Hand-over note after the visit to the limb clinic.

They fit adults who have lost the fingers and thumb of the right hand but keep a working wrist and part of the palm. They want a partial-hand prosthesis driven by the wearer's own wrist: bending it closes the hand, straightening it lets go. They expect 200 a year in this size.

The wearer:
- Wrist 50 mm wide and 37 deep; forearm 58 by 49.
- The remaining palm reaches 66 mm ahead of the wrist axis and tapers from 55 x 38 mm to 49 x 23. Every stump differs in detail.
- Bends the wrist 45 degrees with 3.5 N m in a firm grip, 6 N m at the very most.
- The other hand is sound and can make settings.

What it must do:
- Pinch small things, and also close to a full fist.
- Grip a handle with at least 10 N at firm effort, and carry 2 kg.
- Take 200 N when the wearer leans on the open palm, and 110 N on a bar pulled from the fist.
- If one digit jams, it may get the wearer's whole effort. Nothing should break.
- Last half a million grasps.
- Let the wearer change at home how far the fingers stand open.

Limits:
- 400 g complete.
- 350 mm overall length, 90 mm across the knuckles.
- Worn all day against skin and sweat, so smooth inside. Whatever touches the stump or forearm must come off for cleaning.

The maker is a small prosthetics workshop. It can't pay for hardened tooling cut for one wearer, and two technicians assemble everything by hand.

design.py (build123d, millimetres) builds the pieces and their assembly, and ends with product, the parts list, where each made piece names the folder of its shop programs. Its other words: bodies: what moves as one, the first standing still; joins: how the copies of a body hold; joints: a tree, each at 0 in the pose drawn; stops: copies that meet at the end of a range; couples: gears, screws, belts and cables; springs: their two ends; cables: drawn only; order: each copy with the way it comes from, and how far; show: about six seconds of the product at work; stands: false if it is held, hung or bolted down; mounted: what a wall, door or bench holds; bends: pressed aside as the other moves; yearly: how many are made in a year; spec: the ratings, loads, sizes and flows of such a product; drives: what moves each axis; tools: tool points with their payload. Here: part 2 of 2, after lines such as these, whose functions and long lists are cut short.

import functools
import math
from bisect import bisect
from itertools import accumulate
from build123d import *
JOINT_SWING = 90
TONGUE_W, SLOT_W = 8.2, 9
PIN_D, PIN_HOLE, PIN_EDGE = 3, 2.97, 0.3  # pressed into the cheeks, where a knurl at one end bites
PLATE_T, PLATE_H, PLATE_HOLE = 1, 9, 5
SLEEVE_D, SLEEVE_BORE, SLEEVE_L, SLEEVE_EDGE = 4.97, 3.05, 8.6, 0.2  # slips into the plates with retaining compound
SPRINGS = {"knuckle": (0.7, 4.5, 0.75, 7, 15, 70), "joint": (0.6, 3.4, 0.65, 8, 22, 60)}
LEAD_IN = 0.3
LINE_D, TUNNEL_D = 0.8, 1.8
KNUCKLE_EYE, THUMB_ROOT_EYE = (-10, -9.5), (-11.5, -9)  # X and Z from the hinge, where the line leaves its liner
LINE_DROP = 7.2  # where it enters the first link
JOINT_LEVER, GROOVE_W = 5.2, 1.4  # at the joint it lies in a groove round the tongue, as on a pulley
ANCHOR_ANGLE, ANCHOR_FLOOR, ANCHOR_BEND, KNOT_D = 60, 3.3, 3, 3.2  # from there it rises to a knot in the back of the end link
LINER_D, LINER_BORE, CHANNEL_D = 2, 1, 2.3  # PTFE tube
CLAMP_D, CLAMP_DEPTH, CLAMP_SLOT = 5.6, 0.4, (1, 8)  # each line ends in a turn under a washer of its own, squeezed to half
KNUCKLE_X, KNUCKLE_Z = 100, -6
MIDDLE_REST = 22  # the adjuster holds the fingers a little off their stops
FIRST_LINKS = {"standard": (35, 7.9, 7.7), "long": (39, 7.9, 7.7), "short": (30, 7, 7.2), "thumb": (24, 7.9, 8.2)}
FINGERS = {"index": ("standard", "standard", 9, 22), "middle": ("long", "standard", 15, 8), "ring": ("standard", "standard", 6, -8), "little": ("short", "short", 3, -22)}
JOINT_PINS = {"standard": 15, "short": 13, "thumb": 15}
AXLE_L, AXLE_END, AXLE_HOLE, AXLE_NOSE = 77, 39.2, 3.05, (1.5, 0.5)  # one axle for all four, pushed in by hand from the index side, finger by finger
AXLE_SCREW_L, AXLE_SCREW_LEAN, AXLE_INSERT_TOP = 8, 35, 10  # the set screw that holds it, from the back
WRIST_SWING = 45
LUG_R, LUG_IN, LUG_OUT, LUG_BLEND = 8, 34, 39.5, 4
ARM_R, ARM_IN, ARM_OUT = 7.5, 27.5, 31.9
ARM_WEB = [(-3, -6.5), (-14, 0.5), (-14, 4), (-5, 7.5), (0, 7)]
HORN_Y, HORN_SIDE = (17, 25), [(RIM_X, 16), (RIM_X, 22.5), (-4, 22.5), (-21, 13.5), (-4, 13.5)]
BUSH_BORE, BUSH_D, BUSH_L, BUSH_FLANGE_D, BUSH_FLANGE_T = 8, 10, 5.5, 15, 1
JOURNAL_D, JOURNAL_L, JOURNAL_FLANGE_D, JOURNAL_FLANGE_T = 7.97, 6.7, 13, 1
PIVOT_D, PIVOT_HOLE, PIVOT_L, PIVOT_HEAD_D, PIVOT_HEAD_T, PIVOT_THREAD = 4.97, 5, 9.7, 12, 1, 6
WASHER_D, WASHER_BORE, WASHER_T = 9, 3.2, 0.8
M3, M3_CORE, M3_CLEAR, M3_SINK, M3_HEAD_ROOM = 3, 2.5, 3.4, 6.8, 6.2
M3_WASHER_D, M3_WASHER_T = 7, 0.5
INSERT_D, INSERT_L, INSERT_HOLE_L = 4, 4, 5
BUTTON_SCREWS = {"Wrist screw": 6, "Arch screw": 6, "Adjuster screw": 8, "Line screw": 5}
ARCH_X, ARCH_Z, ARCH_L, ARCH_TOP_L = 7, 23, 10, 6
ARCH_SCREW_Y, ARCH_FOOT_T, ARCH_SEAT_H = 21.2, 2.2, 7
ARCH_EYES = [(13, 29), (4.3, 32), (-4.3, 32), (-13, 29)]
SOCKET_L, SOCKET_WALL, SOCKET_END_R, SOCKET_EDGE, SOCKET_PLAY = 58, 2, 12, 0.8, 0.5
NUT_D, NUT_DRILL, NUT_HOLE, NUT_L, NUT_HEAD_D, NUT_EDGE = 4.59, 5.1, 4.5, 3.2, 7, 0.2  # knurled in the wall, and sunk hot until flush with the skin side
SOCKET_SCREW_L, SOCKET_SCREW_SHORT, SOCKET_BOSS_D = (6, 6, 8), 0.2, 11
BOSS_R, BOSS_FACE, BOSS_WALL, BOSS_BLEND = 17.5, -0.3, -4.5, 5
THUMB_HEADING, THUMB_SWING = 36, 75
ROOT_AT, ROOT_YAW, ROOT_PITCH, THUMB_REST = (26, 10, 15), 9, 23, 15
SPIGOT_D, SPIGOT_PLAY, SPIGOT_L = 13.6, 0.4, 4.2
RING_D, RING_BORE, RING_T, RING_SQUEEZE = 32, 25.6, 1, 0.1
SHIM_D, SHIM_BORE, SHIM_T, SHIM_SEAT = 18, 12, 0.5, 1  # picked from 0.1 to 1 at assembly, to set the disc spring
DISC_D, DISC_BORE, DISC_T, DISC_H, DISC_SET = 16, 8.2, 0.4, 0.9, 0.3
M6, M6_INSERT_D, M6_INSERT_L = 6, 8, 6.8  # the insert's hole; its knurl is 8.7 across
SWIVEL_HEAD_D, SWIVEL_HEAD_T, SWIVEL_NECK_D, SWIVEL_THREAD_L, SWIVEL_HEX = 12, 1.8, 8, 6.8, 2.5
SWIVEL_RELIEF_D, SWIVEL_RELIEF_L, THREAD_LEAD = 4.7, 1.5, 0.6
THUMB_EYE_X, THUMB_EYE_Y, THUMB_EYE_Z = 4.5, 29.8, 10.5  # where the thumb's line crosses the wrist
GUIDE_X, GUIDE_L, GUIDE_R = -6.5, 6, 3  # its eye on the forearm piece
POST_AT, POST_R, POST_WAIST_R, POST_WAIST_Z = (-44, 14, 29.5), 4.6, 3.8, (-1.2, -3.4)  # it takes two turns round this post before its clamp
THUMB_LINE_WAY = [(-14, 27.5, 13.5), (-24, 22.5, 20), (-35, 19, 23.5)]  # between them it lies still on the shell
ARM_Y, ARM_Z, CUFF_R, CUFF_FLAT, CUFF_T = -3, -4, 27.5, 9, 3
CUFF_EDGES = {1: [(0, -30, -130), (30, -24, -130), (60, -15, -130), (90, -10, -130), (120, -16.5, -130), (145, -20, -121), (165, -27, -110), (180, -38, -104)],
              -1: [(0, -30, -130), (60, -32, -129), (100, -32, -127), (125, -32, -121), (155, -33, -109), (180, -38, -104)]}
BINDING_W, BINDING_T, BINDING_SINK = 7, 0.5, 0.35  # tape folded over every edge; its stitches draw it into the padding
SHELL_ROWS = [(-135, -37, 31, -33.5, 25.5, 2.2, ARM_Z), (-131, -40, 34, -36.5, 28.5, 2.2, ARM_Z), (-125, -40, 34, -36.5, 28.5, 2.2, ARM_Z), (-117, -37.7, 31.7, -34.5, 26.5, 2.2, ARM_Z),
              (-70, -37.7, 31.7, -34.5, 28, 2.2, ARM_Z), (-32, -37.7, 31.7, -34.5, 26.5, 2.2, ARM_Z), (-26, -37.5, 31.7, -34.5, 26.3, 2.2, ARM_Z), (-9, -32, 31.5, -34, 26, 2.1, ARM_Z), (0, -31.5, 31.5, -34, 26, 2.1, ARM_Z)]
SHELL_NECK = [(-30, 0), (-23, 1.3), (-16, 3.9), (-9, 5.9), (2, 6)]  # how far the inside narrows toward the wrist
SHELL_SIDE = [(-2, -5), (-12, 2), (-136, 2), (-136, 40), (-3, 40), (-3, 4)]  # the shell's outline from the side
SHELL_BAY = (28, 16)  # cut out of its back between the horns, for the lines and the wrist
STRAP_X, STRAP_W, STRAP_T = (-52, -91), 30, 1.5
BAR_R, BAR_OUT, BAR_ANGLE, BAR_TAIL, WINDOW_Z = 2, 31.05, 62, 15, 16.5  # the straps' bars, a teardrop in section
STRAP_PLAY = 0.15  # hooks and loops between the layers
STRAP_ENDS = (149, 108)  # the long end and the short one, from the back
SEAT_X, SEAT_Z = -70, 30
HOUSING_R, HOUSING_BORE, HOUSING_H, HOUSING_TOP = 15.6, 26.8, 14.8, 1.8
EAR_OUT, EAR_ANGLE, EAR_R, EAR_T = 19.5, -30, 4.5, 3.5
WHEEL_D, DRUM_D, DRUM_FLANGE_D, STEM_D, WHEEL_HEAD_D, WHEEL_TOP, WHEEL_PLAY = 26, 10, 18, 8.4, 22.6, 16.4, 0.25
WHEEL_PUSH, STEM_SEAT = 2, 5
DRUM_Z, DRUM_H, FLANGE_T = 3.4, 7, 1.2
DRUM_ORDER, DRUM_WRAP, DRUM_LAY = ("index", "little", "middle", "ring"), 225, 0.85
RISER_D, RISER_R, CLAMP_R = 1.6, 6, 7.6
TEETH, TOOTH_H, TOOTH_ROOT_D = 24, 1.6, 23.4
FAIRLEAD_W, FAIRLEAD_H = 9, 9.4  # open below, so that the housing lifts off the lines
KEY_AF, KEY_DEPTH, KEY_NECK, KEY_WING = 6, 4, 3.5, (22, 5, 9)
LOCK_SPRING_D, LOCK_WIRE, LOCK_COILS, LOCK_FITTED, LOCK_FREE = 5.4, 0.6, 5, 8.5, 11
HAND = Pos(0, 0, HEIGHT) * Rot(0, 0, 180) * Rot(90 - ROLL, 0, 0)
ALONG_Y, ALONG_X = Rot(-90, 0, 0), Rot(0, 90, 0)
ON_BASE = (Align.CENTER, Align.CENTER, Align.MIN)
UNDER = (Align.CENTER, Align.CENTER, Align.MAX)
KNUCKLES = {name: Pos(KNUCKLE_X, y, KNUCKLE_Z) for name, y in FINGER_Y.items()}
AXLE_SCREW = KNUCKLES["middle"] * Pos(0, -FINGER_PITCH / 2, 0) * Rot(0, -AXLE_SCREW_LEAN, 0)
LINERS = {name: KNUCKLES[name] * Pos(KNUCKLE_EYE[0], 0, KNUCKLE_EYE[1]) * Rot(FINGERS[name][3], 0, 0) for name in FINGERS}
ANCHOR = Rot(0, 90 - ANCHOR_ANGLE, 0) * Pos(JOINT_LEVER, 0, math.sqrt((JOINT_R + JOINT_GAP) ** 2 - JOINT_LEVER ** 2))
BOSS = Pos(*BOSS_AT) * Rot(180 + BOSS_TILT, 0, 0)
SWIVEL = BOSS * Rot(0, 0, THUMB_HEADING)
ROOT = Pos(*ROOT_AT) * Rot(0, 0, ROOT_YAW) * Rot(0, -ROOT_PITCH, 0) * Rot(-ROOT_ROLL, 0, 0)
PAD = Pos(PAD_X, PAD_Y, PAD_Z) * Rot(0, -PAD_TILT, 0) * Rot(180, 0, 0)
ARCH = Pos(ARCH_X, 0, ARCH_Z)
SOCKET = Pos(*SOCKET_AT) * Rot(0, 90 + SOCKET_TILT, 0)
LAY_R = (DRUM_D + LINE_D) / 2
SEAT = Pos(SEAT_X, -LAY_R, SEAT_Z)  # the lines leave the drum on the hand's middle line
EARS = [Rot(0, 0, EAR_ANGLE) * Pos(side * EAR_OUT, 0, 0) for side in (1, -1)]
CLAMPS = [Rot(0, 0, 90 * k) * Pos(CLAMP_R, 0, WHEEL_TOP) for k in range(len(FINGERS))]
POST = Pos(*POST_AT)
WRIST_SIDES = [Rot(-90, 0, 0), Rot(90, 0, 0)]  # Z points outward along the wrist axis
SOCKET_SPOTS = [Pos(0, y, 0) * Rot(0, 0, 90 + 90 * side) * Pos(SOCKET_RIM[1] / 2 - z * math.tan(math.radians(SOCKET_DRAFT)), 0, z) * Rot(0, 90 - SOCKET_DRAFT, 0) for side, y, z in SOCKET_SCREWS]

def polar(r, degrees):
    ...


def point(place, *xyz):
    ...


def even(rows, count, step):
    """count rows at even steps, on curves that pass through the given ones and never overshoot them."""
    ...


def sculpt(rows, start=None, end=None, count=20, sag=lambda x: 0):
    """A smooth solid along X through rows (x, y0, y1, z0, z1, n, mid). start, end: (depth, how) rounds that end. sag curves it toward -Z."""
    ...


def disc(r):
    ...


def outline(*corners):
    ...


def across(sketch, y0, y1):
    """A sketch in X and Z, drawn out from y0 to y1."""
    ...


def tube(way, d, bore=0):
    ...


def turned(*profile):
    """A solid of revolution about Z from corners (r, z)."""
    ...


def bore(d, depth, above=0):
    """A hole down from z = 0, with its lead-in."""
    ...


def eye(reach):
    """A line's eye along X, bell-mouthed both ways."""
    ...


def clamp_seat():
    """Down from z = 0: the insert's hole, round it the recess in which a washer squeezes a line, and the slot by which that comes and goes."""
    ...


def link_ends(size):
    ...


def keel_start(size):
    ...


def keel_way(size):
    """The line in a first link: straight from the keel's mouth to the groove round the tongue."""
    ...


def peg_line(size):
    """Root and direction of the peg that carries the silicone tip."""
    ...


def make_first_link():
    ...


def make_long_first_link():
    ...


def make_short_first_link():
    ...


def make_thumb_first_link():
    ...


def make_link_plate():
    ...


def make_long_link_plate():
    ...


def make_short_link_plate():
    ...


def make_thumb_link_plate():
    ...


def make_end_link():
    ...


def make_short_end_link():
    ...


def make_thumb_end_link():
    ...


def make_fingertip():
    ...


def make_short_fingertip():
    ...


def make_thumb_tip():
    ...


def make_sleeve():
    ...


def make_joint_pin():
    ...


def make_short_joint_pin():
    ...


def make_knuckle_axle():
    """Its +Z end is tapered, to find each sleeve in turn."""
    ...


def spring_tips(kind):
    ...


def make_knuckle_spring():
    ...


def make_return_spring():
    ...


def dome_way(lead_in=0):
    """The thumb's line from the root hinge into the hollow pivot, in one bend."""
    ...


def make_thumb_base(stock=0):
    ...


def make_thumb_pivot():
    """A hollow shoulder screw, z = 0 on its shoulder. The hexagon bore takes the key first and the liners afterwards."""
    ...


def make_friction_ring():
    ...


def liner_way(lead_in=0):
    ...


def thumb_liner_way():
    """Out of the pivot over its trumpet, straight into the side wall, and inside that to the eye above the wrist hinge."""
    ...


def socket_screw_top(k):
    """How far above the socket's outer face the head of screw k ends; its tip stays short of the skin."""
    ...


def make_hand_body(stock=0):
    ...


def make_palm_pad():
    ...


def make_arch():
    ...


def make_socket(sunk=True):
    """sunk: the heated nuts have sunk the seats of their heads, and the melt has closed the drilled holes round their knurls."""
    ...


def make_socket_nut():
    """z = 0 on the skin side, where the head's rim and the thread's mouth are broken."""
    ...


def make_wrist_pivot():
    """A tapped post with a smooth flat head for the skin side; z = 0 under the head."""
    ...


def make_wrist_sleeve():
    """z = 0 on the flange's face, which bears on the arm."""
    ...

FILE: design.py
# ======== Forearm

def round_arm(side, r, angle):
    """Y and Z of a point r from the centre of the cuff's half round on that side, at an angle from the back."""
    z, y = polar(r, angle)
    return ARM_Y + side * (CUFF_FLAT / 2 + y), ARM_Z + z


def strap_bar(side):
    """A bar's section in Y and Z: round where the strap turns, with a tail that fills the loop."""
    under, tail = CUFF_R + STRAP_T + STRAP_PLAY, BAR_ANGLE + BAR_TAIL
    with BuildSketch() as bar:
        with Locations(round_arm(side, BAR_OUT, BAR_ANGLE)):
            Circle(BAR_R)
        corners = [(under, BAR_ANGLE), (BAR_OUT + BAR_R - STRAP_PLAY, BAR_ANGLE), (under + 0.8, tail), (under, tail), (under + 0.1, BAR_ANGLE + BAR_TAIL / 2)]
        Polygon(*[round_arm(side, r, angle) for r, angle in corners][::-side], align=None)
    return bar.sketch


def make_forearm_piece(stock=0):
    with BuildPart() as inside:
        for x, narrower in SHELL_NECK:
            with BuildSketch(Plane.YZ.offset(x)):
                with Locations((ARM_Y + narrower / 2, ARM_Z)):
                    SlotOverall(2 * CUFF_R + CUFF_FLAT - narrower, 2 * CUFF_R)
        loft()
        extrude(inside.faces().sort_by(Axis.X)[0], 115)
    with BuildSketch() as side_view:
        Polygon(*SHELL_SIDE, align=None)
        fillet([v for v in side_view.vertices() if -30 < v.X < -8 and v.Y < 30], 12)
        fillet([v for v in side_view.vertices() if v.X < -130 and v.Y < 30], 10)
    top, low = POST_WAIST_Z
    with BuildPart() as piece:
        add(sculpt(SHELL_ROWS, count=40))
        add(across(side_view.sketch, -45, 45), mode=Mode.INTERSECT)
        with BuildSketch():
            Ellipse(*SHELL_BAY)
        extrude(amount=40, mode=Mode.SUBTRACT)
        for side in (1, -1):
            add(across(outline(*ARM_WEB), side * ARM_IN, side * ARM_OUT))
            add(across(outline(*HORN_SIDE), *(side * y for y in HORN_Y)))
        for place, r in ((SEAT, HOUSING_R), *((SEAT * ear, EAR_R) for ear in EARS)):  # seat for the adjuster
            with Locations(place):
                Cone(r + 4, r + 0.6, 11, align=UNDER)
        add(POST * turned((0, 0), (POST_R, 0), (POST_R, top + 0.3), (POST_WAIST_R, top - 0.3), (POST_WAIST_R, low), (POST_R + 1, -10), (0, -10)))
        add(inside.part, mode=Mode.SUBTRACT)
        for x in STRAP_X:  # a window and a bar on each side for each strap
            with BuildSketch(Plane.XZ):
                with Locations((x, WINDOW_Z)):
                    RectangleRounded(STRAP_W + 2, 30, 1, align=(Align.CENTER, Align.MAX))
            extrude(amount=45, both=True, mode=Mode.SUBTRACT)
        for side in (1, -1):
            extrude(Plane.YZ.offset(sum(STRAP_X) / 2) * strap_bar(side), (STRAP_X[0] - STRAP_X[1] + STRAP_W) / 2 + 5, both=True)
        for side in (1, -1):
            add(across(disc(ARM_R), side * ARM_IN, side * ARM_OUT))
        for side in WRIST_SIDES:
            add(side * Pos(0, 0, ARM_IN + PIVOT_HEAD_T) * Rot(180, 0, 0) * bore(PIVOT_HOLE - stock, 10), mode=Mode.SUBTRACT)
            with Locations(side * Pos(0, 0, ARM_IN + PIVOT_HEAD_T)):
                Cylinder(PIVOT_HEAD_D / 2 + 0.2, 3, align=UNDER, mode=Mode.SUBTRACT)
        with Locations(Pos(GUIDE_X, THUMB_EYE_Y, THUMB_EYE_Z) * ALONG_X):  # eye for the thumb's line
            Cylinder(GUIDE_R, GUIDE_L)
        add(Pos(GUIDE_X, THUMB_EYE_Y, THUMB_EYE_Z) * eye(GUIDE_L / 2 + 1), mode=Mode.SUBTRACT)
        add(POST * clamp_seat(), mode=Mode.SUBTRACT)
        add(SEAT * bore(STEM_D + 2 * WHEEL_PLAY, STEM_SEAT), mode=Mode.SUBTRACT)
        for ear in EARS:
            add(SEAT * ear * bore(INSERT_D, INSERT_HOLE_L), mode=Mode.SUBTRACT)
    return piece.part


def cuff_edges(side):
    """Angle, front edge and rear edge of a flap, every 5 degrees."""
    return even(CUFF_EDGES[side], 37, lambda a, b: b[0] - a[0])


def cuff_sheet(wider=0, thicker=0):
    """The cuff's cloth, grown by so much at every edge and on both faces."""
    def rib(side, angle, front, rear):
        corners = [(front + wider, CUFF_R - CUFF_T - thicker), (front + wider, CUFF_R + thicker), (rear - wider, CUFF_R + thicker), (rear - wider, CUFF_R - CUFF_T - thicker)]
        return Wire.make_polygon([(x, *round_arm(side, r, angle * last / 180)) for x, r in corners])

    last = 180 + math.degrees(wider / CUFF_R)
    with BuildPart() as sheet:
        add(Solid.make_loft([rib(side, *CUFF_EDGES[side][0]) for side in (1, -1)]))
        for side in (1, -1):
            add(Solid.make_loft([rib(side, *edge) for edge in cuff_edges(side)]))
    return sheet.part


def make_cuff():
    return cuff_sheet()


def make_cuff_binding():
    with BuildPart() as binding:
        add(cuff_sheet(BINDING_T, BINDING_T - BINDING_SINK))
        add(cuff_sheet(0, -BINDING_SINK), mode=Mode.SUBTRACT)
        add(cuff_sheet(-BINDING_W, 1), mode=Mode.SUBTRACT)
    return binding.part


def strap_run(side):
    """One half of a strap from the palm side: round the cuff, back round the bar, and down on itself.
    Each leg is (straight before it, centre, inner radius, from, to), in angles from the back."""
    under = math.degrees(math.acos((CUFF_R + STRAP_T + BAR_R) / BAR_OUT))
    over = math.degrees(math.acos((CUFF_R + STRAP_T + STRAP_PLAY - BAR_R) / BAR_OUT))
    centre, bar = round_arm(side, 0, 0), round_arm(side, BAR_OUT, BAR_ANGLE)
    return [(CUFF_FLAT / 2, centre, CUFF_R, 180, BAR_ANGLE + under),
            (polar(BAR_OUT, under)[1], bar, BAR_R, BAR_ANGLE + under - 180, BAR_ANGLE + over),
            (polar(BAR_OUT, over)[1], centre, CUFF_R + STRAP_T + STRAP_PLAY, BAR_ANGLE + over, STRAP_ENDS[side < 0])]


def make_strap():
    def at(side, centre, r, angle):
        z, y = polar(r, angle)
        return centre[0] + side * y, centre[1] + z

    with BuildPart() as strap:
        with BuildSketch(Plane.YZ):
            for side in (1, -1):
                last = [(ARM_Y, ARM_Z - CUFF_R - t) for t in (0, STRAP_T)]
                for k, (_, centre, r, start, end) in enumerate(strap_run(side)):
                    radii = (r + STRAP_T, r) if k else (r, r + STRAP_T)
                    arcs = [[at(side, centre, radius, a) for a in (start, (start + end) / 2, end)] for radius in radii]
                    with BuildLine():
                        Line(*last)
                        for before, arc in zip(last, arcs):
                            Line(before, arc[0])
                            ThreePointArc(*arc)
                        last = [arc[-1] for arc in arcs]
                        Line(*last)
                    make_face()
        extrude(amount=STRAP_W / 2, both=True)
    return strap.part


# ======== Adjuster

TEETH_Z = HOUSING_H - HOUSING_TOP - TOOTH_H


def lock_teeth(play):
    with BuildSketch() as star:
        Circle(TOOTH_ROOT_D / 2 + play)
        with PolarLocations(0, TEETH):
            Polygon((TOOTH_ROOT_D / 2 - 0.5, -0.75 - play), (WHEEL_D / 2 - 0.1 + play, -0.55 - play), (WHEEL_D / 2 - 0.1 + play, 0.55 + play), (TOOTH_ROOT_D / 2 - 0.5, 0.75 + play), align=None)
    return star.sketch


def make_adjuster_housing():
    with BuildPart() as housing:
        Cylinder(HOUSING_R, HOUSING_H, align=ON_BASE)
        fillet(housing.edges().sort_by(Axis.Z)[-1], 2)
        with BuildSketch():
            SlotCenterToCenter(2 * EAR_OUT, 2 * EAR_R, rotation=EAR_ANGLE)
        extrude(amount=EAR_T)
        add(Rot(180, 0, 0) * bore(HOUSING_BORE, TEETH_Z), mode=Mode.SUBTRACT)
        extrude(Pos(0, 0, TEETH_Z) * lock_teeth(WHEEL_PLAY), TOOTH_H, mode=Mode.SUBTRACT)
        Cylinder(WHEEL_HEAD_D / 2 + WHEEL_PLAY, 2 * HOUSING_H, align=ON_BASE, mode=Mode.SUBTRACT)
        with Locations(EARS):
            Hole(M3_CLEAR / 2)
        with BuildSketch(Plane.YZ):  # fairlead
            with Locations((LAY_R, 0)):
                RectangleRounded(FAIRLEAD_W, 2 * FAIRLEAD_H, 2)
        extrude(amount=HOUSING_R + 1, mode=Mode.SUBTRACT)
    return housing.part


def make_adjuster_wheel():
    foot, flange = WHEEL_PUSH - STEM_SEAT, DRUM_Z - FLANGE_T
    with BuildPart() as wheel:
        add(turned((0, foot), (STEM_D / 2 - LEAD_IN, foot), (STEM_D / 2, foot + LEAD_IN), (STEM_D / 2, flange), (DRUM_FLANGE_D / 2, flange), (DRUM_FLANGE_D / 2, DRUM_Z), (DRUM_D / 2, DRUM_Z),
                   (DRUM_D / 2, DRUM_Z + DRUM_H), (WHEEL_D / 2, DRUM_Z + DRUM_H), (WHEEL_D / 2, TEETH_Z), (WHEEL_HEAD_D / 2, TEETH_Z),
                   (WHEEL_HEAD_D / 2, WHEEL_TOP - LEAD_IN), (WHEEL_HEAD_D / 2 - LEAD_IN, WHEEL_TOP), (0, WHEEL_TOP)))
        extrude(Pos(0, 0, TEETH_Z) * lock_teeth(0), TOOTH_H)
        with Locations((0, 0, LOCK_FITTED - STEM_SEAT)):
            Cylinder(LOCK_SPRING_D / 2 + 0.2, 10, align=UNDER, mode=Mode.SUBTRACT)
        with BuildSketch(Plane.XY.offset(WHEEL_TOP)):
            RegularPolygon(KEY_AF / 2 + 0.15, 6, major_radius=False)
        extrude(amount=-KEY_DEPTH, mode=Mode.SUBTRACT)
        with Locations((0, 0, DRUM_Z + DRUM_H)), PolarLocations(RISER_R, len(FINGERS), 90 + DRUM_WRAP):
            Cylinder(RISER_D / 2, WHEEL_TOP, align=ON_BASE, mode=Mode.SUBTRACT)
        chamfer([e for e in wheel.edges(Select.LAST).filter_by(GeomType.CIRCLE) if e.center().Z > WHEEL_TOP - 1], 0.5)
        with Locations(CLAMPS):
            add(clamp_seat(), mode=Mode.SUBTRACT)
    return wheel.part


def make_adjusting_key():
    length, thick, high = KEY_WING
    with BuildPart() as key:
        with BuildSketch(Plane.XZ):
            with Locations((0, KEY_DEPTH + KEY_NECK + high / 2)):
                SlotOverall(length, high)
        extrude(amount=thick / 2, both=True)
        fillet(key.edges().filter_by(Axis.Y, reverse=True), 1)
        with BuildSketch():
            RegularPolygon(KEY_AF / 2, 6, major_radius=False)
        extrude(amount=KEY_DEPTH + KEY_NECK + high / 2)
        chamfer(key.edges().group_by(Axis.Z)[0], LEAD_IN)
        with Locations(Pos(length / 2 - 4, 0, KEY_DEPTH + KEY_NECK + high / 2) * ALONG_Y):  # for a key ring
            Cylinder(1.5, 2 * thick, mode=Mode.SUBTRACT)
    return key.part


def make_lock_spring():
    with BuildPart() as spring:
        Cylinder(LOCK_SPRING_D / 2, LOCK_FITTED, align=ON_BASE)
        Hole(LOCK_SPRING_D / 2 - LOCK_WIRE)
    return spring.part


# ======== Bought parts

def washer(d, hole, thick):
    with BuildPart() as part:
        Cylinder(d / 2, thick, align=ON_BASE)
        Hole(hole / 2)
    return part.part


def make_insert(d, thread, length):
    with BuildPart() as insert:
        Cylinder(d / 2, length, align=UNDER)
        Hole(thread / 2)
    return insert.part


def screw(head, length, top):
    with BuildPart() as part:
        add(turned((0, -length), (1.2, -length), (M3 / 2, 0.3 - length), *head, (0, top)))
        with BuildSketch(Plane.XY.offset(top)):
            RegularPolygon(1, 6, major_radius=False)
        extrude(amount=-1.1, mode=Mode.SUBTRACT)
    return part.part


def make_button_screw(length):
    return screw([(M3 / 2, 0), (2.85, 0), (2.85, 0.25), (2.6, 0.66), (2, 1.25), (1.25, 1.65)], length, 1.65)


def make_countersunk_screw(length):
    return screw([(M3 / 2, -1.86), (3.36, 0)], length, 0)


def make_set_screw(length):
    return screw([(M3 / 2, 0)], length, 0)


def make_wrist_bush():
    with BuildPart() as bush:
        Cylinder(BUSH_D / 2, BUSH_L - BUSH_FLANGE_T, align=UNDER)
        chamfer(bush.edges().filter_by(GeomType.CIRCLE).sort_by(Axis.Z)[0], LEAD_IN)
        Cylinder(BUSH_FLANGE_D / 2, BUSH_FLANGE_T, align=ON_BASE)
        Cylinder(BUSH_BORE / 2, 3 * BUSH_L, mode=Mode.SUBTRACT)
    return bush.part


def make_disc_spring():
    return turned((DISC_D / 2, 0), (DISC_D / 2, DISC_T), (DISC_BORE / 2, DISC_H), (DISC_BORE / 2, DISC_H - DISC_T))


def make_finger_liner():
    return tube(liner_way(), LINER_D, LINER_BORE)


def make_dome_liner():
    return tube(dome_way(), LINER_D, LINER_BORE)


def make_thumb_liner():
    return tube(thumb_liner_way(), LINER_D, LINER_BORE)


# ======== Assembly

DIGITS = {**{name: finger[:2] for name, finger in FINGERS.items()}, "thumb": ("thumb", "thumb")}
FIRST = {**{name: HAND * KNUCKLES[name] * Rot(0, FINGERS[name][2], 0) for name in FINGERS}, "thumb": HAND * SWIVEL * ROOT}
END = {name: FIRST[name] * Pos(FIRST_LINKS[first][0], 0, 0) * Rot(0, THUMB_REST if name == "thumb" else MIDDLE_REST, 0) for name, (first, _) in DIGITS.items()}
HINGES = [FIRST[name] * end for name, (first, _) in DIGITS.items() for end in link_ends(first)]
SIDE_PLATES = [Pos(0, y, 0) * Rot(90, 0, 0) for y in (TONGUE_W / 2, PLATE_T - TONGUE_W / 2)]
ARCH_FEET = [HAND * ARCH * Pos(0, side * ARCH_SCREW_Y, 0) for side in (1, -1)]
EAR_SPOTS = [HAND * SEAT * ear for ear in EARS]
LINE_CLAMPS = [*(HAND * SEAT * clamp for clamp in CLAMPS), HAND * POST]
INSERT_SPOTS = [*ARCH_FEET, HAND * AXLE_SCREW * Pos(0, 0, AXLE_INSERT_TOP), *EAR_SPOTS, *LINE_CLAMPS]
WASHER_AT = ARM_OUT + JOURNAL_L


def pinned(place, length):
    return place * Pos(0, -length / 2, 0) * ALONG_Y


if __name__ == "__main__":
    standard_link, standard_plate, standard_end, standard_tip = make_first_link(), make_link_plate(), make_end_link(), make_fingertip()
    long_plate, short_plate, thumb_plate = make_long_link_plate(), make_short_link_plate(), make_thumb_link_plate()
    sleeve, knuckle_spring, joint_spring, liner, strap, nut = make_sleeve(), make_knuckle_spring(), make_return_spring(), make_finger_liner(), make_strap(), make_socket_nut()
    pin, insert, sunk = make_joint_pin(), make_insert(INSERT_D, M3, INSERT_L), make_countersunk_screw(SOCKET_SCREW_L[0])
    buttons = {name: make_button_screw(length) for name, length in BUTTON_SCREWS.items()}
    pivot, journal, bush = make_wrist_pivot(), make_wrist_sleeve(), make_wrist_bush()
    wide_washer, line_washer = washer(WASHER_D, WASHER_BORE, WASHER_T), washer(M3_WASHER_D, WASHER_BORE, M3_WASHER_T)
    assembly = Compound(children=[
        HAND * make_forearm_piece(),  # Forearm piece-1
        HAND * make_cuff(),  # Cuff-1
        HAND * make_cuff_binding(),  # Cuff binding-1
        *[HAND * Pos(x, 0, 0) * strap for x in STRAP_X],  # Strap
        HAND * SEAT * make_adjuster_housing(),  # Adjuster housing-1
        HAND * SEAT * make_adjuster_wheel(),  # Adjuster wheel-1
        HAND * SEAT * Pos(0, 0, -STEM_SEAT) * make_lock_spring(),  # Lock spring-1
        HAND * SEAT * Pos(0, 0, WHEEL_TOP - KEY_DEPTH) * make_adjusting_key(),  # Adjusting key-1
        *[HAND * side * Pos(0, 0, ARM_IN + PIVOT_HEAD_T) * pivot for side in WRIST_SIDES],  # Wrist pivot
        *[HAND * side * Pos(0, 0, ARM_OUT) * journal for side in WRIST_SIDES],  # Wrist sleeve
        *[HAND * side * Pos(0, 0, LUG_IN) * Rot(180, 0, 0) * bush for side in WRIST_SIDES],  # Wrist bush
        *[HAND * side * Pos(0, 0, WASHER_AT) * wide_washer for side in WRIST_SIDES],  # Wrist washer
        *[HAND * side * Pos(0, 0, WASHER_AT + WASHER_T) * buttons["Wrist screw"] for side in WRIST_SIDES],  # Wrist screw
        HAND * make_hand_body(),  # Hand body-1
        HAND * PAD * make_palm_pad(),  # Palm pad-1
        HAND * ARCH * make_arch(),  # Arch-1
        *[spot * insert for spot in INSERT_SPOTS],  # Insert
        *[spot * Pos(0, 0, ARCH_FOOT_T) * buttons["Arch screw"] for spot in ARCH_FEET],  # Arch screw
        *[spot * Pos(0, 0, EAR_T) * buttons["Adjuster screw"] for spot in EAR_SPOTS],  # Adjuster screw
        *[spot * line_washer for spot in LINE_CLAMPS],  # Line washer
        *[spot * Pos(0, 0, M3_WASHER_T) * buttons["Line screw"] for spot in LINE_CLAMPS],  # Line screw
        HAND * SOCKET * make_socket(),  # Socket-1
        *[HAND * SOCKET * spot * Pos(0, 0, -SOCKET_WALL) * nut for spot in SOCKET_SPOTS],  # Socket nut
        *[HAND * SOCKET * SOCKET_SPOTS[k] * Pos(0, 0, socket_screw_top(k)) * sunk for k in (0, 1)],  # Socket screw
        HAND * SOCKET * SOCKET_SPOTS[2] * Pos(0, 0, socket_screw_top(2)) * make_countersunk_screw(SOCKET_SCREW_L[2]),  # Palm screw-1
        *[HAND * place * liner for place in LINERS.values()],  # Finger liner
        HAND * make_thumb_liner(),  # Thumb liner-1
        HAND * SWIVEL * make_dome_liner(),  # Dome liner-1
        *[FIRST[name] * standard_link for name in ("index", "ring")],  # First link
        FIRST["middle"] * make_long_first_link(),  # Long first link-1
        FIRST["little"] * make_short_first_link(),  # Short first link-1
        FIRST["thumb"] * make_thumb_first_link(),  # Thumb first link-1
        *[FIRST[name] * side * standard_plate for name in ("index", "ring") for side in SIDE_PLATES],  # Link plate
        *[FIRST["middle"] * side * long_plate for side in SIDE_PLATES],  # Long link plate
        *[FIRST["little"] * side * short_plate for side in SIDE_PLATES],  # Short link plate
        *[FIRST["thumb"] * side * thumb_plate for side in SIDE_PLATES],  # Thumb link plate

        *[pinned(hinge, SLEEVE_L) * sleeve for hinge in HINGES],  # Sleeve
        *[hinge * knuckle_spring for hinge in HINGES[0::2]],  # Knuckle spring
        *[hinge * joint_spring for hinge in HINGES[1::2]],  # Return spring
        *[END[name] * standard_end for name in ("index", "middle", "ring")],  # End link
        END["little"] * make_short_end_link(),  # Short end link-1
        END["thumb"] * make_thumb_end_link(),  # Thumb end link-1
        *[END[name] * standard_tip for name in ("index", "middle", "ring")],  # Fingertip
        END["little"] * make_short_fingertip(),  # Short fingertip-1
        END["thumb"] * make_thumb_tip(),  # Thumb tip-1
        *[pinned(place, JOINT_PINS["standard"]) * pin for place in (END["index"], END["middle"], END["ring"], END["thumb"], FIRST["thumb"])],  # Joint pin
        pinned(END["little"], JOINT_PINS["short"]) * make_short_joint_pin(),  # Short joint pin-1
        HAND * Pos(KNUCKLE_X, AXLE_END, KNUCKLE_Z) * WRIST_SIDES[1] * make_knuckle_axle(),  # Knuckle axle-1
        HAND * AXLE_SCREW * Pos(0, 0, PIN_D / 2 + AXLE_SCREW_L) * make_set_screw(AXLE_SCREW_L),  # Axle screw-1
        HAND * SWIVEL * make_thumb_base(),  # Thumb base-1
        HAND * SWIVEL * Pos(0, 0, -SPIGOT_L) * Rot(180, 0, 0) * make_insert(M6_INSERT_D, M6, M6_INSERT_L),  # Thumb insert-1
        HAND * SWIVEL * Pos(0, 0, -SPIGOT_L) * make_thumb_pivot(),  # Thumb pivot-1
        HAND * BOSS * Pos(0, 0, RING_SQUEEZE - RING_T) * make_friction_ring(),  # Friction ring-1
        HAND * BOSS * Pos(0, 0, BOSS_WALL - SHIM_T) * washer(SHIM_D, SHIM_BORE, SHIM_T),  # Shim ring-1
        HAND * BOSS * Pos(0, 0, BOSS_WALL - SHIM_T) * Rot(180, 0, 0) * make_disc_spring(),  # Disc spring-1
    ])


# ======== Product

def at(place, *xyz):
    return [round(v, 3) for v in point(place, *(xyz or (0, 0, 0)))]


def way(place, *xyz):
    return [round(v, 5) for v in (point(place, *xyz) - point(place, 0, 0, 0)).normalized()]


def made(name, material, finish, **more):
    return {name: {"folder": name.lower().replace(" ", "_"), "material": material, "finish": finish, **more}}


def hinge(name, on, moves, place, swing, axis=(0, 1, 0), **more):
    return {"name": name, "type": "hinge", "on": on, "moves": moves, "at": at(place), "axis": way(place, *axis), "range": swing, **more}


# digit: first link, its plates, end link, silicone tip, pin of the end link
PARTS = {
    "index": ("First link-1", ["Link plate-1", "Link plate-2"], "End link-1", "Fingertip-1", "Joint pin-1"),
    "middle": ("Long first link-1", ["Long link plate-1", "Long link plate-2"], "End link-2", "Fingertip-2", "Joint pin-2"),
    "ring": ("First link-2", ["Link plate-3", "Link plate-4"], "End link-3", "Fingertip-3", "Joint pin-3"),
    "little": ("Short first link-1", ["Short link plate-1", "Short link plate-2"], "Short end link-1", "Short fingertip-1", "Short joint pin-1"),
    "thumb": ("Thumb first link-1", ["Thumb link plate-1", "Thumb link plate-2"], "Thumb end link-1", "Thumb tip-1", "Joint pin-4"),
}
PINCH = 14  # wrist angle at which the thumb meets the middle finger
KNUCKLE_LEAD = 1.25  # the knuckle has the longer lever, and turns so much further than the joint
INSERTS = {"Hand body-1": ["Insert-1", "Insert-2", "Insert-3"], "Forearm piece-1": ["Insert-4", "Insert-5", "Insert-10"], "Adjuster wheel-1": ["Insert-6", "Insert-7", "Insert-8", "Insert-9"]}
THUMB_ASIDE = {"thumb swivel": THUMB_SWING}


def span(fixed, moving, angle):
    """Free length of a line between two eyes (x, z) when the second has turned toward the palm."""
    return (Vector(*fixed) - Vector(*moving).rotate(Axis.Z, -angle)).length


def line_ratios(digit):
    """Degrees at a digit's two hinges for each degree of wrist: together they take up what the wrist draws (20 to 22 mm, thumb 7)."""
    mouth = (keel_start(DIGITS[digit][0]), -LINE_DROP)
    if digit == "thumb":
        wrist, liner, rests = ((GUIDE_X, THUMB_EYE_Z), (THUMB_EYE_X, THUMB_EYE_Z)), THUMB_ROOT_EYE, (0, THUMB_REST)
    else:
        wrist, liner, rests = ((SEAT_X, SEAT_Z + DRUM_Z + DRUM_H / 2), (ARCH_X, dict(zip(FINGERS, ARCH_EYES))[digit][1])), KNUCKLE_EYE, (FINGERS[digit][2], MIDDLE_REST)
    taken = lambda turn: span(liner, mouth, rests[0]) - span(liner, mouth, rests[0] + KNUCKLE_LEAD * turn) + JOINT_LEVER * math.radians(turn)
    turn = max(t for t in range(int((JOINT_SWING - rests[0]) / KNUCKLE_LEAD) + 1) if taken(t) <= span(*wrist, WRIST_SWING) - span(*wrist, 0))
    return KNUCKLE_LEAD * turn / WRIST_SWING, turn / WRIST_SWING


def along(body, place, wire, count):
    return [[body, at(place, *(wire @ (k / count))), way(place, *(wire % (k / count)))] for k in range(count + 1)]


def straight(body, place, start, end):
    return along(body, place, Edge.make_line(start, end), 1)


def wound(body, place, r, start, sweep, z, pitch):
    """A line's turns round Z, counter-clockwise from the angle start through sweep, rising to z."""
    rise = pitch * sweep / 360
    return along(body, place * Pos(0, 0, z - rise) * Rot(0, 0, start), Edge.make_helix(pitch, rise, r), round(sweep / 45))


def digit_line(name):
    keel, groove = keel_way(DIGITS[name][0]), ANCHOR.inverse() * Rot(0, 90 - ANCHOR_ANGLE, 0) * Pos(JOINT_LEVER, 0, 0)
    return [*straight(f"{name} end", END[name] * ANCHOR, (0, 0, ANCHOR_FLOOR + KNOT_D / 2), groove.position), *straight(f"{name} first", FIRST[name], keel @ 0.6, keel @ 0)]


def clamped(body, place, side):
    """A line's way in under its washer."""
    return straight(body, place, *((LINE_D / 2 - CLAMP_D / 2, side * y, -CLAMP_DEPTH / 2) for y in (M3_WASHER_D / 2, 0)))


def finger_line(name, eye):
    k, top = DRUM_ORDER.index(name), DRUM_Z + DRUM_H
    wrap = DRUM_WRAP + 90 * k
    riser = HAND * SEAT * Rot(0, 0, 90 + wrap)
    return [*digit_line(name), *along("hand", HAND * LINERS[name], liner_way(), 12), ["hand", at(HAND, ARCH_X, *eye), way(HAND, -1, 0, 0.15)],
            *wound("wheel", HAND * SEAT, LAY_R, 90, wrap, top - RISER_D, len(FINGERS) * DRUM_LAY), *straight("wheel", riser, (RISER_R, 0, top + 1), (RISER_R, 0, WHEEL_TOP - 1)),
            *clamped("wheel", LINE_CLAMPS[k], -1)]


def thumb_line():
    over_shell = Edge.make_spline([Vector(p) for p in THUMB_LINE_WAY])
    return [*digit_line("thumb"), *along("thumb base", HAND * SWIVEL, dome_way(), 8), *along("hand", HAND, thumb_liner_way(), 24)[1:],
            ["forearm", at(HAND, GUIDE_X, THUMB_EYE_Y, THUMB_EYE_Z), way(HAND, -1, 0, 0)], *along("forearm", HAND, over_shell, 3),
            *wound("forearm", HAND * POST, POST_WAIST_R + LINE_D / 2, 90, 720, POST_WAIST_Z[0] - LINE_D / 2, DRUM_LAY), *clamped("forearm", LINE_CLAMPS[-1], 1)]


def copies(name, first, last):
    return [f"{name}-{k}" for k in range(first, last + 1)]


bodies = {
    "forearm": ["Forearm piece-1"],
    "wheel": ["Adjuster wheel-1", *copies("Insert", 6, 9), *copies("Line washer", 1, 4), *copies("Line screw", 1, 4)],
    "key": ["Adjusting key-1"],
    "hand": ["Hand body-1", "Palm pad-1", "Arch-1", "Socket-1", "Palm screw-1", "Thumb liner-1", "Knuckle axle-1", "Axle screw-1", "Friction ring-1", "Shim ring-1",
             *(copy for name, count in (("Wrist bush", 2), ("Insert", 3), ("Arch screw", 2), ("Socket nut", 3), ("Socket screw", 2), ("Finger liner", 4)) for copy in copies(name, 1, count))],
    "thumb base": ["Thumb base-1", "Thumb insert-1", "Thumb pivot-1", "Disc spring-1", "Joint pin-5", "Dome liner-1"],
}
joints = [
    hinge("wrist", "forearm", "hand", HAND, [0, WRIST_SWING], after=THUMB_ASIDE, holds_by="hand"),  # with the thumb opposed, the pinch ends the stroke
    hinge("thumb swivel", "hand", "thumb base", HAND * SWIVEL, [0, THUMB_SWING], (0, 0, -1), holds_by=["Friction ring-1", "Thumb base-1"]),
    {"name": "adjuster", "type": "turn-slide", "on": "forearm", "moves": "wheel", "at": at(HAND * SEAT), "axis": way(HAND, 0, 0, -1), "range": {"slide": [0, WHEEL_PUSH]},
     "after": {"adjuster.slide": WHEEL_PUSH}, "holds_by": ["Adjuster wheel-1", "Adjuster housing-1"]},
    {"name": "key", "type": "slide", "on": "wheel", "moves": "key", "at": at(HAND * SEAT), "axis": way(HAND, 0, 0, 1), "range": [0, 10], "loose": True},
]
stops = [{"joint": "wrist", "at": 0, "between": ["Hand body-1", "Forearm piece-1"]}, {"joint": "wrist", "at": WRIST_SWING, "between": ["Fingertip-2", "Hand body-1"]},
         *({"joint": "thumb swivel", "at": angle, "between": ["Thumb base-1", "Hand body-1"]} for angle in (0, THUMB_SWING))]
# The thumb pivot and every screw but those of lines and socket go in with medium thread locker, which has no join of its own
joins = [
    ["Cuff binding-1", "Cuff-1", "sew"], *([strap, "Cuff-1", "sew"] for strap in copies("Strap", 1, 2)),  # tacked to the far flap
    *([strap, "Forearm piece-1", "tie"] for strap in copies("Strap", 1, 2)),  # each end turns round a bar and closes on itself by hook and loop; opened, cuff and straps come off for washing
    *([insert, piece, "press"] for piece, inserts in INSERTS.items() for insert in inserts), ["Thumb insert-1", "Thumb base-1", "press"],  # knurled, and pressed in hot
    *([nut, "Socket-1", "press"] for nut in copies("Socket nut", 1, 3)), ["Joint pin-5", "Thumb base-1", "press"],
    *([bush, "Hand body-1", "press"] for bush in copies("Wrist bush", 1, 2)),
    ["Friction ring-1", "Hand body-1", "glue"], ["Palm pad-1", "Hand body-1", "snap"],
]  # the liners need none: their bends and shoulders hold them
springs = [{"copy": "Lock spring-1", "from": ["forearm", at(HAND * SEAT, 0, 0, -STEM_SEAT)], "to": ["wheel", at(HAND * SEAT, 0, 0, LOCK_FITTED - STEM_SEAT)]}]
couples, digit_groups, tip_steps = [], [], []
for number, (digit, (link, plates, end_piece, tip_piece, end_pin)) in enumerate(PARTS.items()):
    is_thumb, first_body, end_body = digit == "thumb", f"{digit} first", f"{digit} end"
    sleeves, coils = copies("Sleeve", 2 * number + 1, 2 * number + 2), [f"{name}-{number + 1}" for name in ("Knuckle spring", "Return spring")]
    bodies |= {first_body: [link, *plates, *sleeves, *coils], end_body: [end_piece, tip_piece, end_pin]}
    # Plates and sleeves are bonded in a jig that sets the hinges' distance. The tip goes over its ribs wet with silicone adhesive, which is no join of its own
    joins += [*([plate, link, "glue"] for plate in plates), *([bush, plate, "glue"] for bush in sleeves for plate in plates), [end_pin, end_piece, "press"], [tip_piece, end_piece, "snap"]]
    base_body, ratios = "thumb base" if is_thumb else "hand", line_ratios(digit)
    axes = [("thumb root", base_body, first_body, FIRST[digit], 0, ratios[0]), ("thumb joint", first_body, end_body, END[digit], THUMB_REST, ratios[1])] if is_thumb else [
        (f"{digit} knuckle", base_body, first_body, FIRST[digit], FINGERS[digit][2], ratios[0]), (f"{digit} joint", first_body, end_body, END[digit], MIDDLE_REST, ratios[1])]
    for k, (joint, on, moves, place, rest, ratio) in enumerate(axes):
        joints.append(hinge(joint, on, moves, place, [-rest, JOINT_SWING - rest]))
        # One line works both hinges of a digit; they keep these ratios in free air, but round an object either may stop while the other goes on
        couples.append({"follows": joint, "drive": "wrist", "ratio": ratio, "cable": True})
        own_leg, fork_leg = (at(HINGES[2 * number + k], *leg) for leg in spring_tips(list(SPRINGS)[k]))
        springs.append({"copy": coils[k], "from": [end_body if k else base_body, fork_leg], "to": [first_body, own_leg]})
    forward, backward, sideways = way(FIRST[digit], 1, 0, 0), way(FIRST[digit], -1, 0, 0), way(FIRST[digit], 0, 1, 0)
    digit_groups.append({"group": digit, "steps": [
        {"put": [link]}, *({"put": [coil], "from": way(HINGES[2 * number + k], 0, -1, 0), "travel": 15} for k, coil in enumerate(coils)),
        {"put": plates, "from": backward, "travel": 55}, {"put": sleeves, "from": sideways, "travel": 15},
        {"put": [end_piece], "from": forward, "travel": 20}, {"put": [end_pin], "from": sideways, "travel": 18}]})
    tip_steps.append({"put": [tip_piece], "from": way(END[digit], *peg_line(DIGITS[digit][1])[1]), "travel": 35})

BACK, REAR, INWARD, OUTWARD = way(HAND, 0, 0, 1), way(HAND, -1, 0, 0), way(HAND * BOSS, 0, 0, -1), way(HAND * BOSS, 0, 0, 1)
SIDEWAYS = [way(HAND, 0, 1, 0), way(HAND, 0, -1, 0)]


def through_rim(direction, first):
    """A way out of the body: first along direction, then back through the wrist opening."""
    return [[first * v for v in direction], [80 * v for v in REAR]]


order = [
    *digit_groups,
    {"group": "thumb unit", "steps": [{"put": ["Thumb base-1"]}, {"put": ["Thumb insert-1"], "from": INWARD, "travel": 10}, {"put": ["Dome liner-1"], "in_place": "threaded"},
                                      {"put": ["@thumb"], "from": way(FIRST["thumb"], 1, 0, 0), "travel": 20}, {"put": ["Joint pin-5"], "from": way(FIRST["thumb"], 0, 1, 0), "travel": 20}]},
    {"group": "socket", "steps": [{"put": ["Socket-1"]},  # each nut is heated, and drawn into the wall from outside by a screw and a distance tube
                                  *({"put": [f"Socket nut-{k + 1}"], "path": through_rim(way(HAND * SOCKET * spot, 0, 0, -1), 10)} for k, spot in enumerate(SOCKET_SPOTS))]},
    {"group": "hand", "steps": [
        {"put": ["Hand body-1"]}, {"put": ["Insert-1", "Insert-2"], "from": BACK, "travel": 10}, {"put": ["Insert-3"], "from": way(HAND * AXLE_SCREW, 0, 0, 1), "travel": 15},
        *({"put": [f"Wrist bush-{k + 1}"], "path": through_rim(SIDEWAYS[1 - k], 10)} for k in (0, 1)),
        {"put": ["Palm pad-1"], "from": way(HAND * PAD, 0, 0, 1), "travel": 15}, {"put": copies("Finger liner", 1, 4), "in_place": "threaded"},
        *({"put": [f"@{name}"], "from": way(HAND, 1, 0, 0), "travel": 25} for name in FINGERS),
        # The axle follows finger by finger, so that only one is held at a time
        {"put": ["Knuckle axle-1"], "from": SIDEWAYS[0], "travel": AXLE_L + 5}, {"put": ["Axle screw-1"], "from": way(HAND * AXLE_SCREW, 0, 0, 1), "travel": 15},
        {"put": ["Friction ring-1"], "from": OUTWARD, "travel": 10}, {"put": ["@thumb unit"], "from": OUTWARD, "travel": 15},
        *({"put": [name], "path": through_rim(INWARD, 32)} for name in ("Shim ring-1", "Disc spring-1", "Thumb pivot-1")),
        {"put": ["Thumb liner-1"], "in_place": "threaded"}, {"put": ["@socket"], "from": way(HAND * SOCKET, 0, 0, -1), "travel": 80},
        *({"put": [name], "from": way(HAND * SOCKET * spot, 0, 0, 1), "travel": 12} for name, spot in zip(("Socket screw-1", "Socket screw-2", "Palm screw-1"), SOCKET_SPOTS)),
        {"put": ["Arch-1"], "from": BACK, "travel": 15}, {"put": ["Arch screw-1", "Arch screw-2"], "from": BACK, "travel": 20},
        *({"put": [f"Wrist sleeve-{k + 1}"], "path": through_rim(SIDEWAYS[1 - k], 12)} for k in (0, 1))]},
    {"group": "wheel", "steps": [{"put": ["Adjuster wheel-1"]}, {"put": INSERTS["Adjuster wheel-1"], "from": BACK, "travel": 10}]},
    {"put": ["Forearm piece-1"]}, {"put": INSERTS["Forearm piece-1"], "from": BACK, "travel": 10},
    {"put": ["@hand"], "from": way(HAND, 1, 0, 0), "travel": 30},
    *(step for k in (0, 1) for step in (
        {"put": [f"Wrist pivot-{k + 1}"], "path": [[20 * v for v in SIDEWAYS[1 - k]], [30 * v for v in REAR], [-50 * v for v in BACK]]},
        {"put": [f"Wrist washer-{k + 1}"], "from": SIDEWAYS[k], "travel": 10}, {"put": [f"Wrist screw-{k + 1}"], "from": SIDEWAYS[k], "travel": 12})),
    # Each line is knotted and drawn from its end link to the wheel now, wound once round the drum and left long; the lines are no step of their own
    *({"put": [name], "from": BACK, "travel": 25} for name in ("Lock spring-1", "@wheel", "Adjuster housing-1")),
    {"put": copies("Adjuster screw", 1, 2), "from": BACK, "travel": 20},
    # With the wheel locked, each is pulled to its length, clamped from outside, and knotted behind its clamp
    {"put": copies("Line washer", 1, 5), "from": BACK, "travel": 10}, {"put": copies("Line screw", 1, 5), "from": BACK, "travel": 12},
    {"group": "cuff", "steps": [{"put": ["Cuff-1"]}, {"put": ["Cuff binding-1"], "in_place": "wound"}]},
    {"put": ["@cuff"], "from": REAR, "travel": 135}, {"put": copies("Strap", 1, 2), "in_place": "threaded"},
    *tip_steps, {"put": ["Adjusting key-1"], "from": BACK, "travel": 10},
]


def thread(male, d, pitch, start, end):
    return [{"male": male, "d": d, "pitch": pitch, "from": [0, 0, start], "to": [0, 0, end]}]


GLOSS, MATT = "#0b0b0d paint", "#1c1e23 rubber"
pieces = {}
for piece in ("Forearm piece", "Hand body", "Arch", "Thumb base", "First link", "Long first link", "Short first link", "Thumb first link", "End link", "Short end link", "Thumb end link", "Adjuster housing"):
    pieces |= made(piece, "PA12", GLOSS)
for piece in ("Adjuster wheel", "Adjusting key"):
    pieces |= made(piece, "PA12", "dark grey plastic")
for piece in ("Fingertip", "Short fingertip", "Thumb tip"):
    pieces |= made(piece, "silicone", MATT)
for piece in ("Link plate", "Long link plate", "Short link plate", "Thumb link plate"):
    pieces |= made(piece, "stainless steel 304", "stainless steel")
for piece in ("Joint pin", "Short joint pin", "Knuckle axle"):
    pieces |= made(piece, "stainless steel 303", "stainless steel")
pieces |= {
    **made("Palm pad", "silicone", "#0d0e0d rubber"), **made("Cuff", "fabric", "#101012 fabric"), **made("Strap", "fabric", "#16181d fabric"), **made("Socket", "HDPE", "black plastic", set=True),
    **made("Sleeve", "brass C360", "brass"), **made("Friction ring", "rubber NBR", "black rubber"),
    **made("Knuckle spring", "stainless spring steel 301", "stainless steel", flexible=True), **made("Return spring", "stainless spring steel 301", "stainless steel", flexible=True),
    **made("Lock spring", "stainless steel 304", "stainless steel"), **made("Wrist sleeve", "stainless steel 316", "stainless steel"),
    **made("Wrist pivot", "stainless steel 316", "stainless steel", threads=thread(False, M3, 0.5, PIVOT_L, PIVOT_L - PIVOT_THREAD)),
    **made("Socket nut", "stainless steel 316", "stainless steel", threads=thread(False, M3, 0.5, NUT_L, 0)),
    **made("Thumb pivot", "stainless steel 303", "stainless steel", threads=thread(True, M6, 1, SWIVEL_RELIEF_L, SWIVEL_THREAD_L)),
    **{name: {"bought": f"ISO7380 M3x{length}", "finish": "blackened steel"} for name, length in BUTTON_SCREWS.items()},  # all screws are A2 stainless, blackened
    "Axle screw": {"bought": f"ISO4026 M3x{AXLE_SCREW_L}", "finish": "blackened steel"}, "Line washer": {"bought": "ISO7089 M3", "finish": "blackened steel"},
    "Socket screw": {"bought": f"ISO10642 M3x{SOCKET_SCREW_L[0]}", "finish": "blackened steel"}, "Palm screw": {"bought": f"ISO10642 M3x{SOCKET_SCREW_L[2]}", "finish": "blackened steel"},
    "Insert": {"bought": "INSERT M3x4"},
    "Thumb insert": {"bought": f"knurled heat-set insert M6, {M6_INSERT_L} long, knurl 8.7, for a hole of {M6_INSERT_D}", "material": "brass", "finish": "brass", "grams": 1.5, "threads": thread(False, M6, 1, 0, -M6_INSERT_L)},
    "Wrist bush": {"bought": "flanged plain bush 8 x 10 x 5.5, flange 15, plastic", "material": "filled pa6 with solid lubricant", "finish": "dark grey plastic", "grams": 0.37},
    "Cuff binding": {"bought": "cotton bias tape, 18 wide, 0.6 m", "material": "fabric", "finish": "#101012 fabric", "grams": 1.8},
    "Wrist washer": {"bought": "large washer ISO7093 M3, 9 x 0.8, stainless", "material": "stainless steel", "finish": "blackened steel", "grams": 0.35},
    "Shim ring": {"bought": "shim ring 12 x 18 x 0.5, stainless, DIN 988", "material": "stainless steel", "finish": "stainless steel", "grams": 0.55},
    "Disc spring": {"bought": "disc spring DIN 2093 C, 16 x 8.2 x 0.4, 154 N, stainless", "material": "stainless spring steel", "finish": "stainless steel", "grams": 0.47, "flexible": True},
    "Finger liner": {"bought": f"PTFE tube 1 x 2, {liner_way().length:.0f} long", "material": "PTFE", "finish": "black plastic", "grams": 0.2, "flexible": True},
    "Thumb liner": {"bought": f"PTFE tube 1 x 2, {thumb_liner_way().length:.0f} long", "material": "PTFE", "finish": "black plastic", "grams": 0.35, "flexible": True},
    "Dome liner": {"bought": f"PTFE tube 1 x 2, {dome_way().length:.0f} long", "material": "PTFE", "finish": "black plastic", "grams": 0.15, "flexible": True},
}

product = {
    "name": "Wrist-driven partial-hand prosthesis",
    "yearly": 200,
    "pieces": pieces,
    "bodies": bodies,
    "joins": joins,
    "joints": joints,
    "drives": [],  # body-powered: the wearer's wrist is the only source of motion
    "stops": stops,
    "couples": couples,
    "springs": springs,
    "bends": [["Cuff binding-1", "Hand body-1"]],  # at full flexion the round lip brushes the flap's edge
    # No supply, motor or sensor: five braided polyethylene lines run from the end links to the forearm piece, the fingers' to the adjuster's drum and the thumb's to its post.
    "cables": [{"d": LINE_D, "finish": "#d9d3a0 plastic", "through": line} for line in (*(finger_line(name, eye) for name, eye in zip(FINGERS, ARCH_EYES)), thumb_line())],
    "order": order,
    "show": [{"move": {"wrist": PINCH}, "seconds": 1}, {"move": {"wrist": 0}, "seconds": 0.8}, {"move": THUMB_ASIDE, "seconds": 1},
             {"move": {"wrist": WRIST_SWING}, "seconds": 1.5}, {"move": {"wrist": 0}, "seconds": 1.2}, {"move": {"thumb swivel": 0}, "seconds": 0.8}],
    "tools": [{"on": "Palm pad-1", "at": at(HAND * PAD, 0, 0, 12), "payload_kg": 2}],
    "stands": False,
    "mounted": ["Cuff-1"],  # worn: the forearm holds the cuff, and the stump the socket
    "spec": {
        "grams": 350,
        "size": [305, None, None],
        "work": [{"drive": "wrist", "by": "arm", "out": "middle knuckle", "travel": 70, "newtons": 700}],  # 10 N of grip at 70 mm, the four fingers taken as one
        "loads": [
            {"joint": "wrist", "newton_metres": 6},  # the wearer's full wrist torque, against the stop or in a single line
            {"on": "Arch-1", "newtons": 220, "way": way(HAND, 0, 0, -1)},
            {"on": "Hand body-1", "newtons": 20, "way": [0, 0, -1], "at": at(HAND * PAD)},  # the payload
            {"on": "Hand body-1", "newtons": 200, "way": BACK, "at": at(HAND * PAD)},  # the wearer leans on the open hand
            *({"on": PARTS[name][2], "newtons": 110 / 4, "way": way(FIRST[name], 1, 0, 0)} for name in FINGERS),  # a bar pulled from the fist
        ],
    },
}
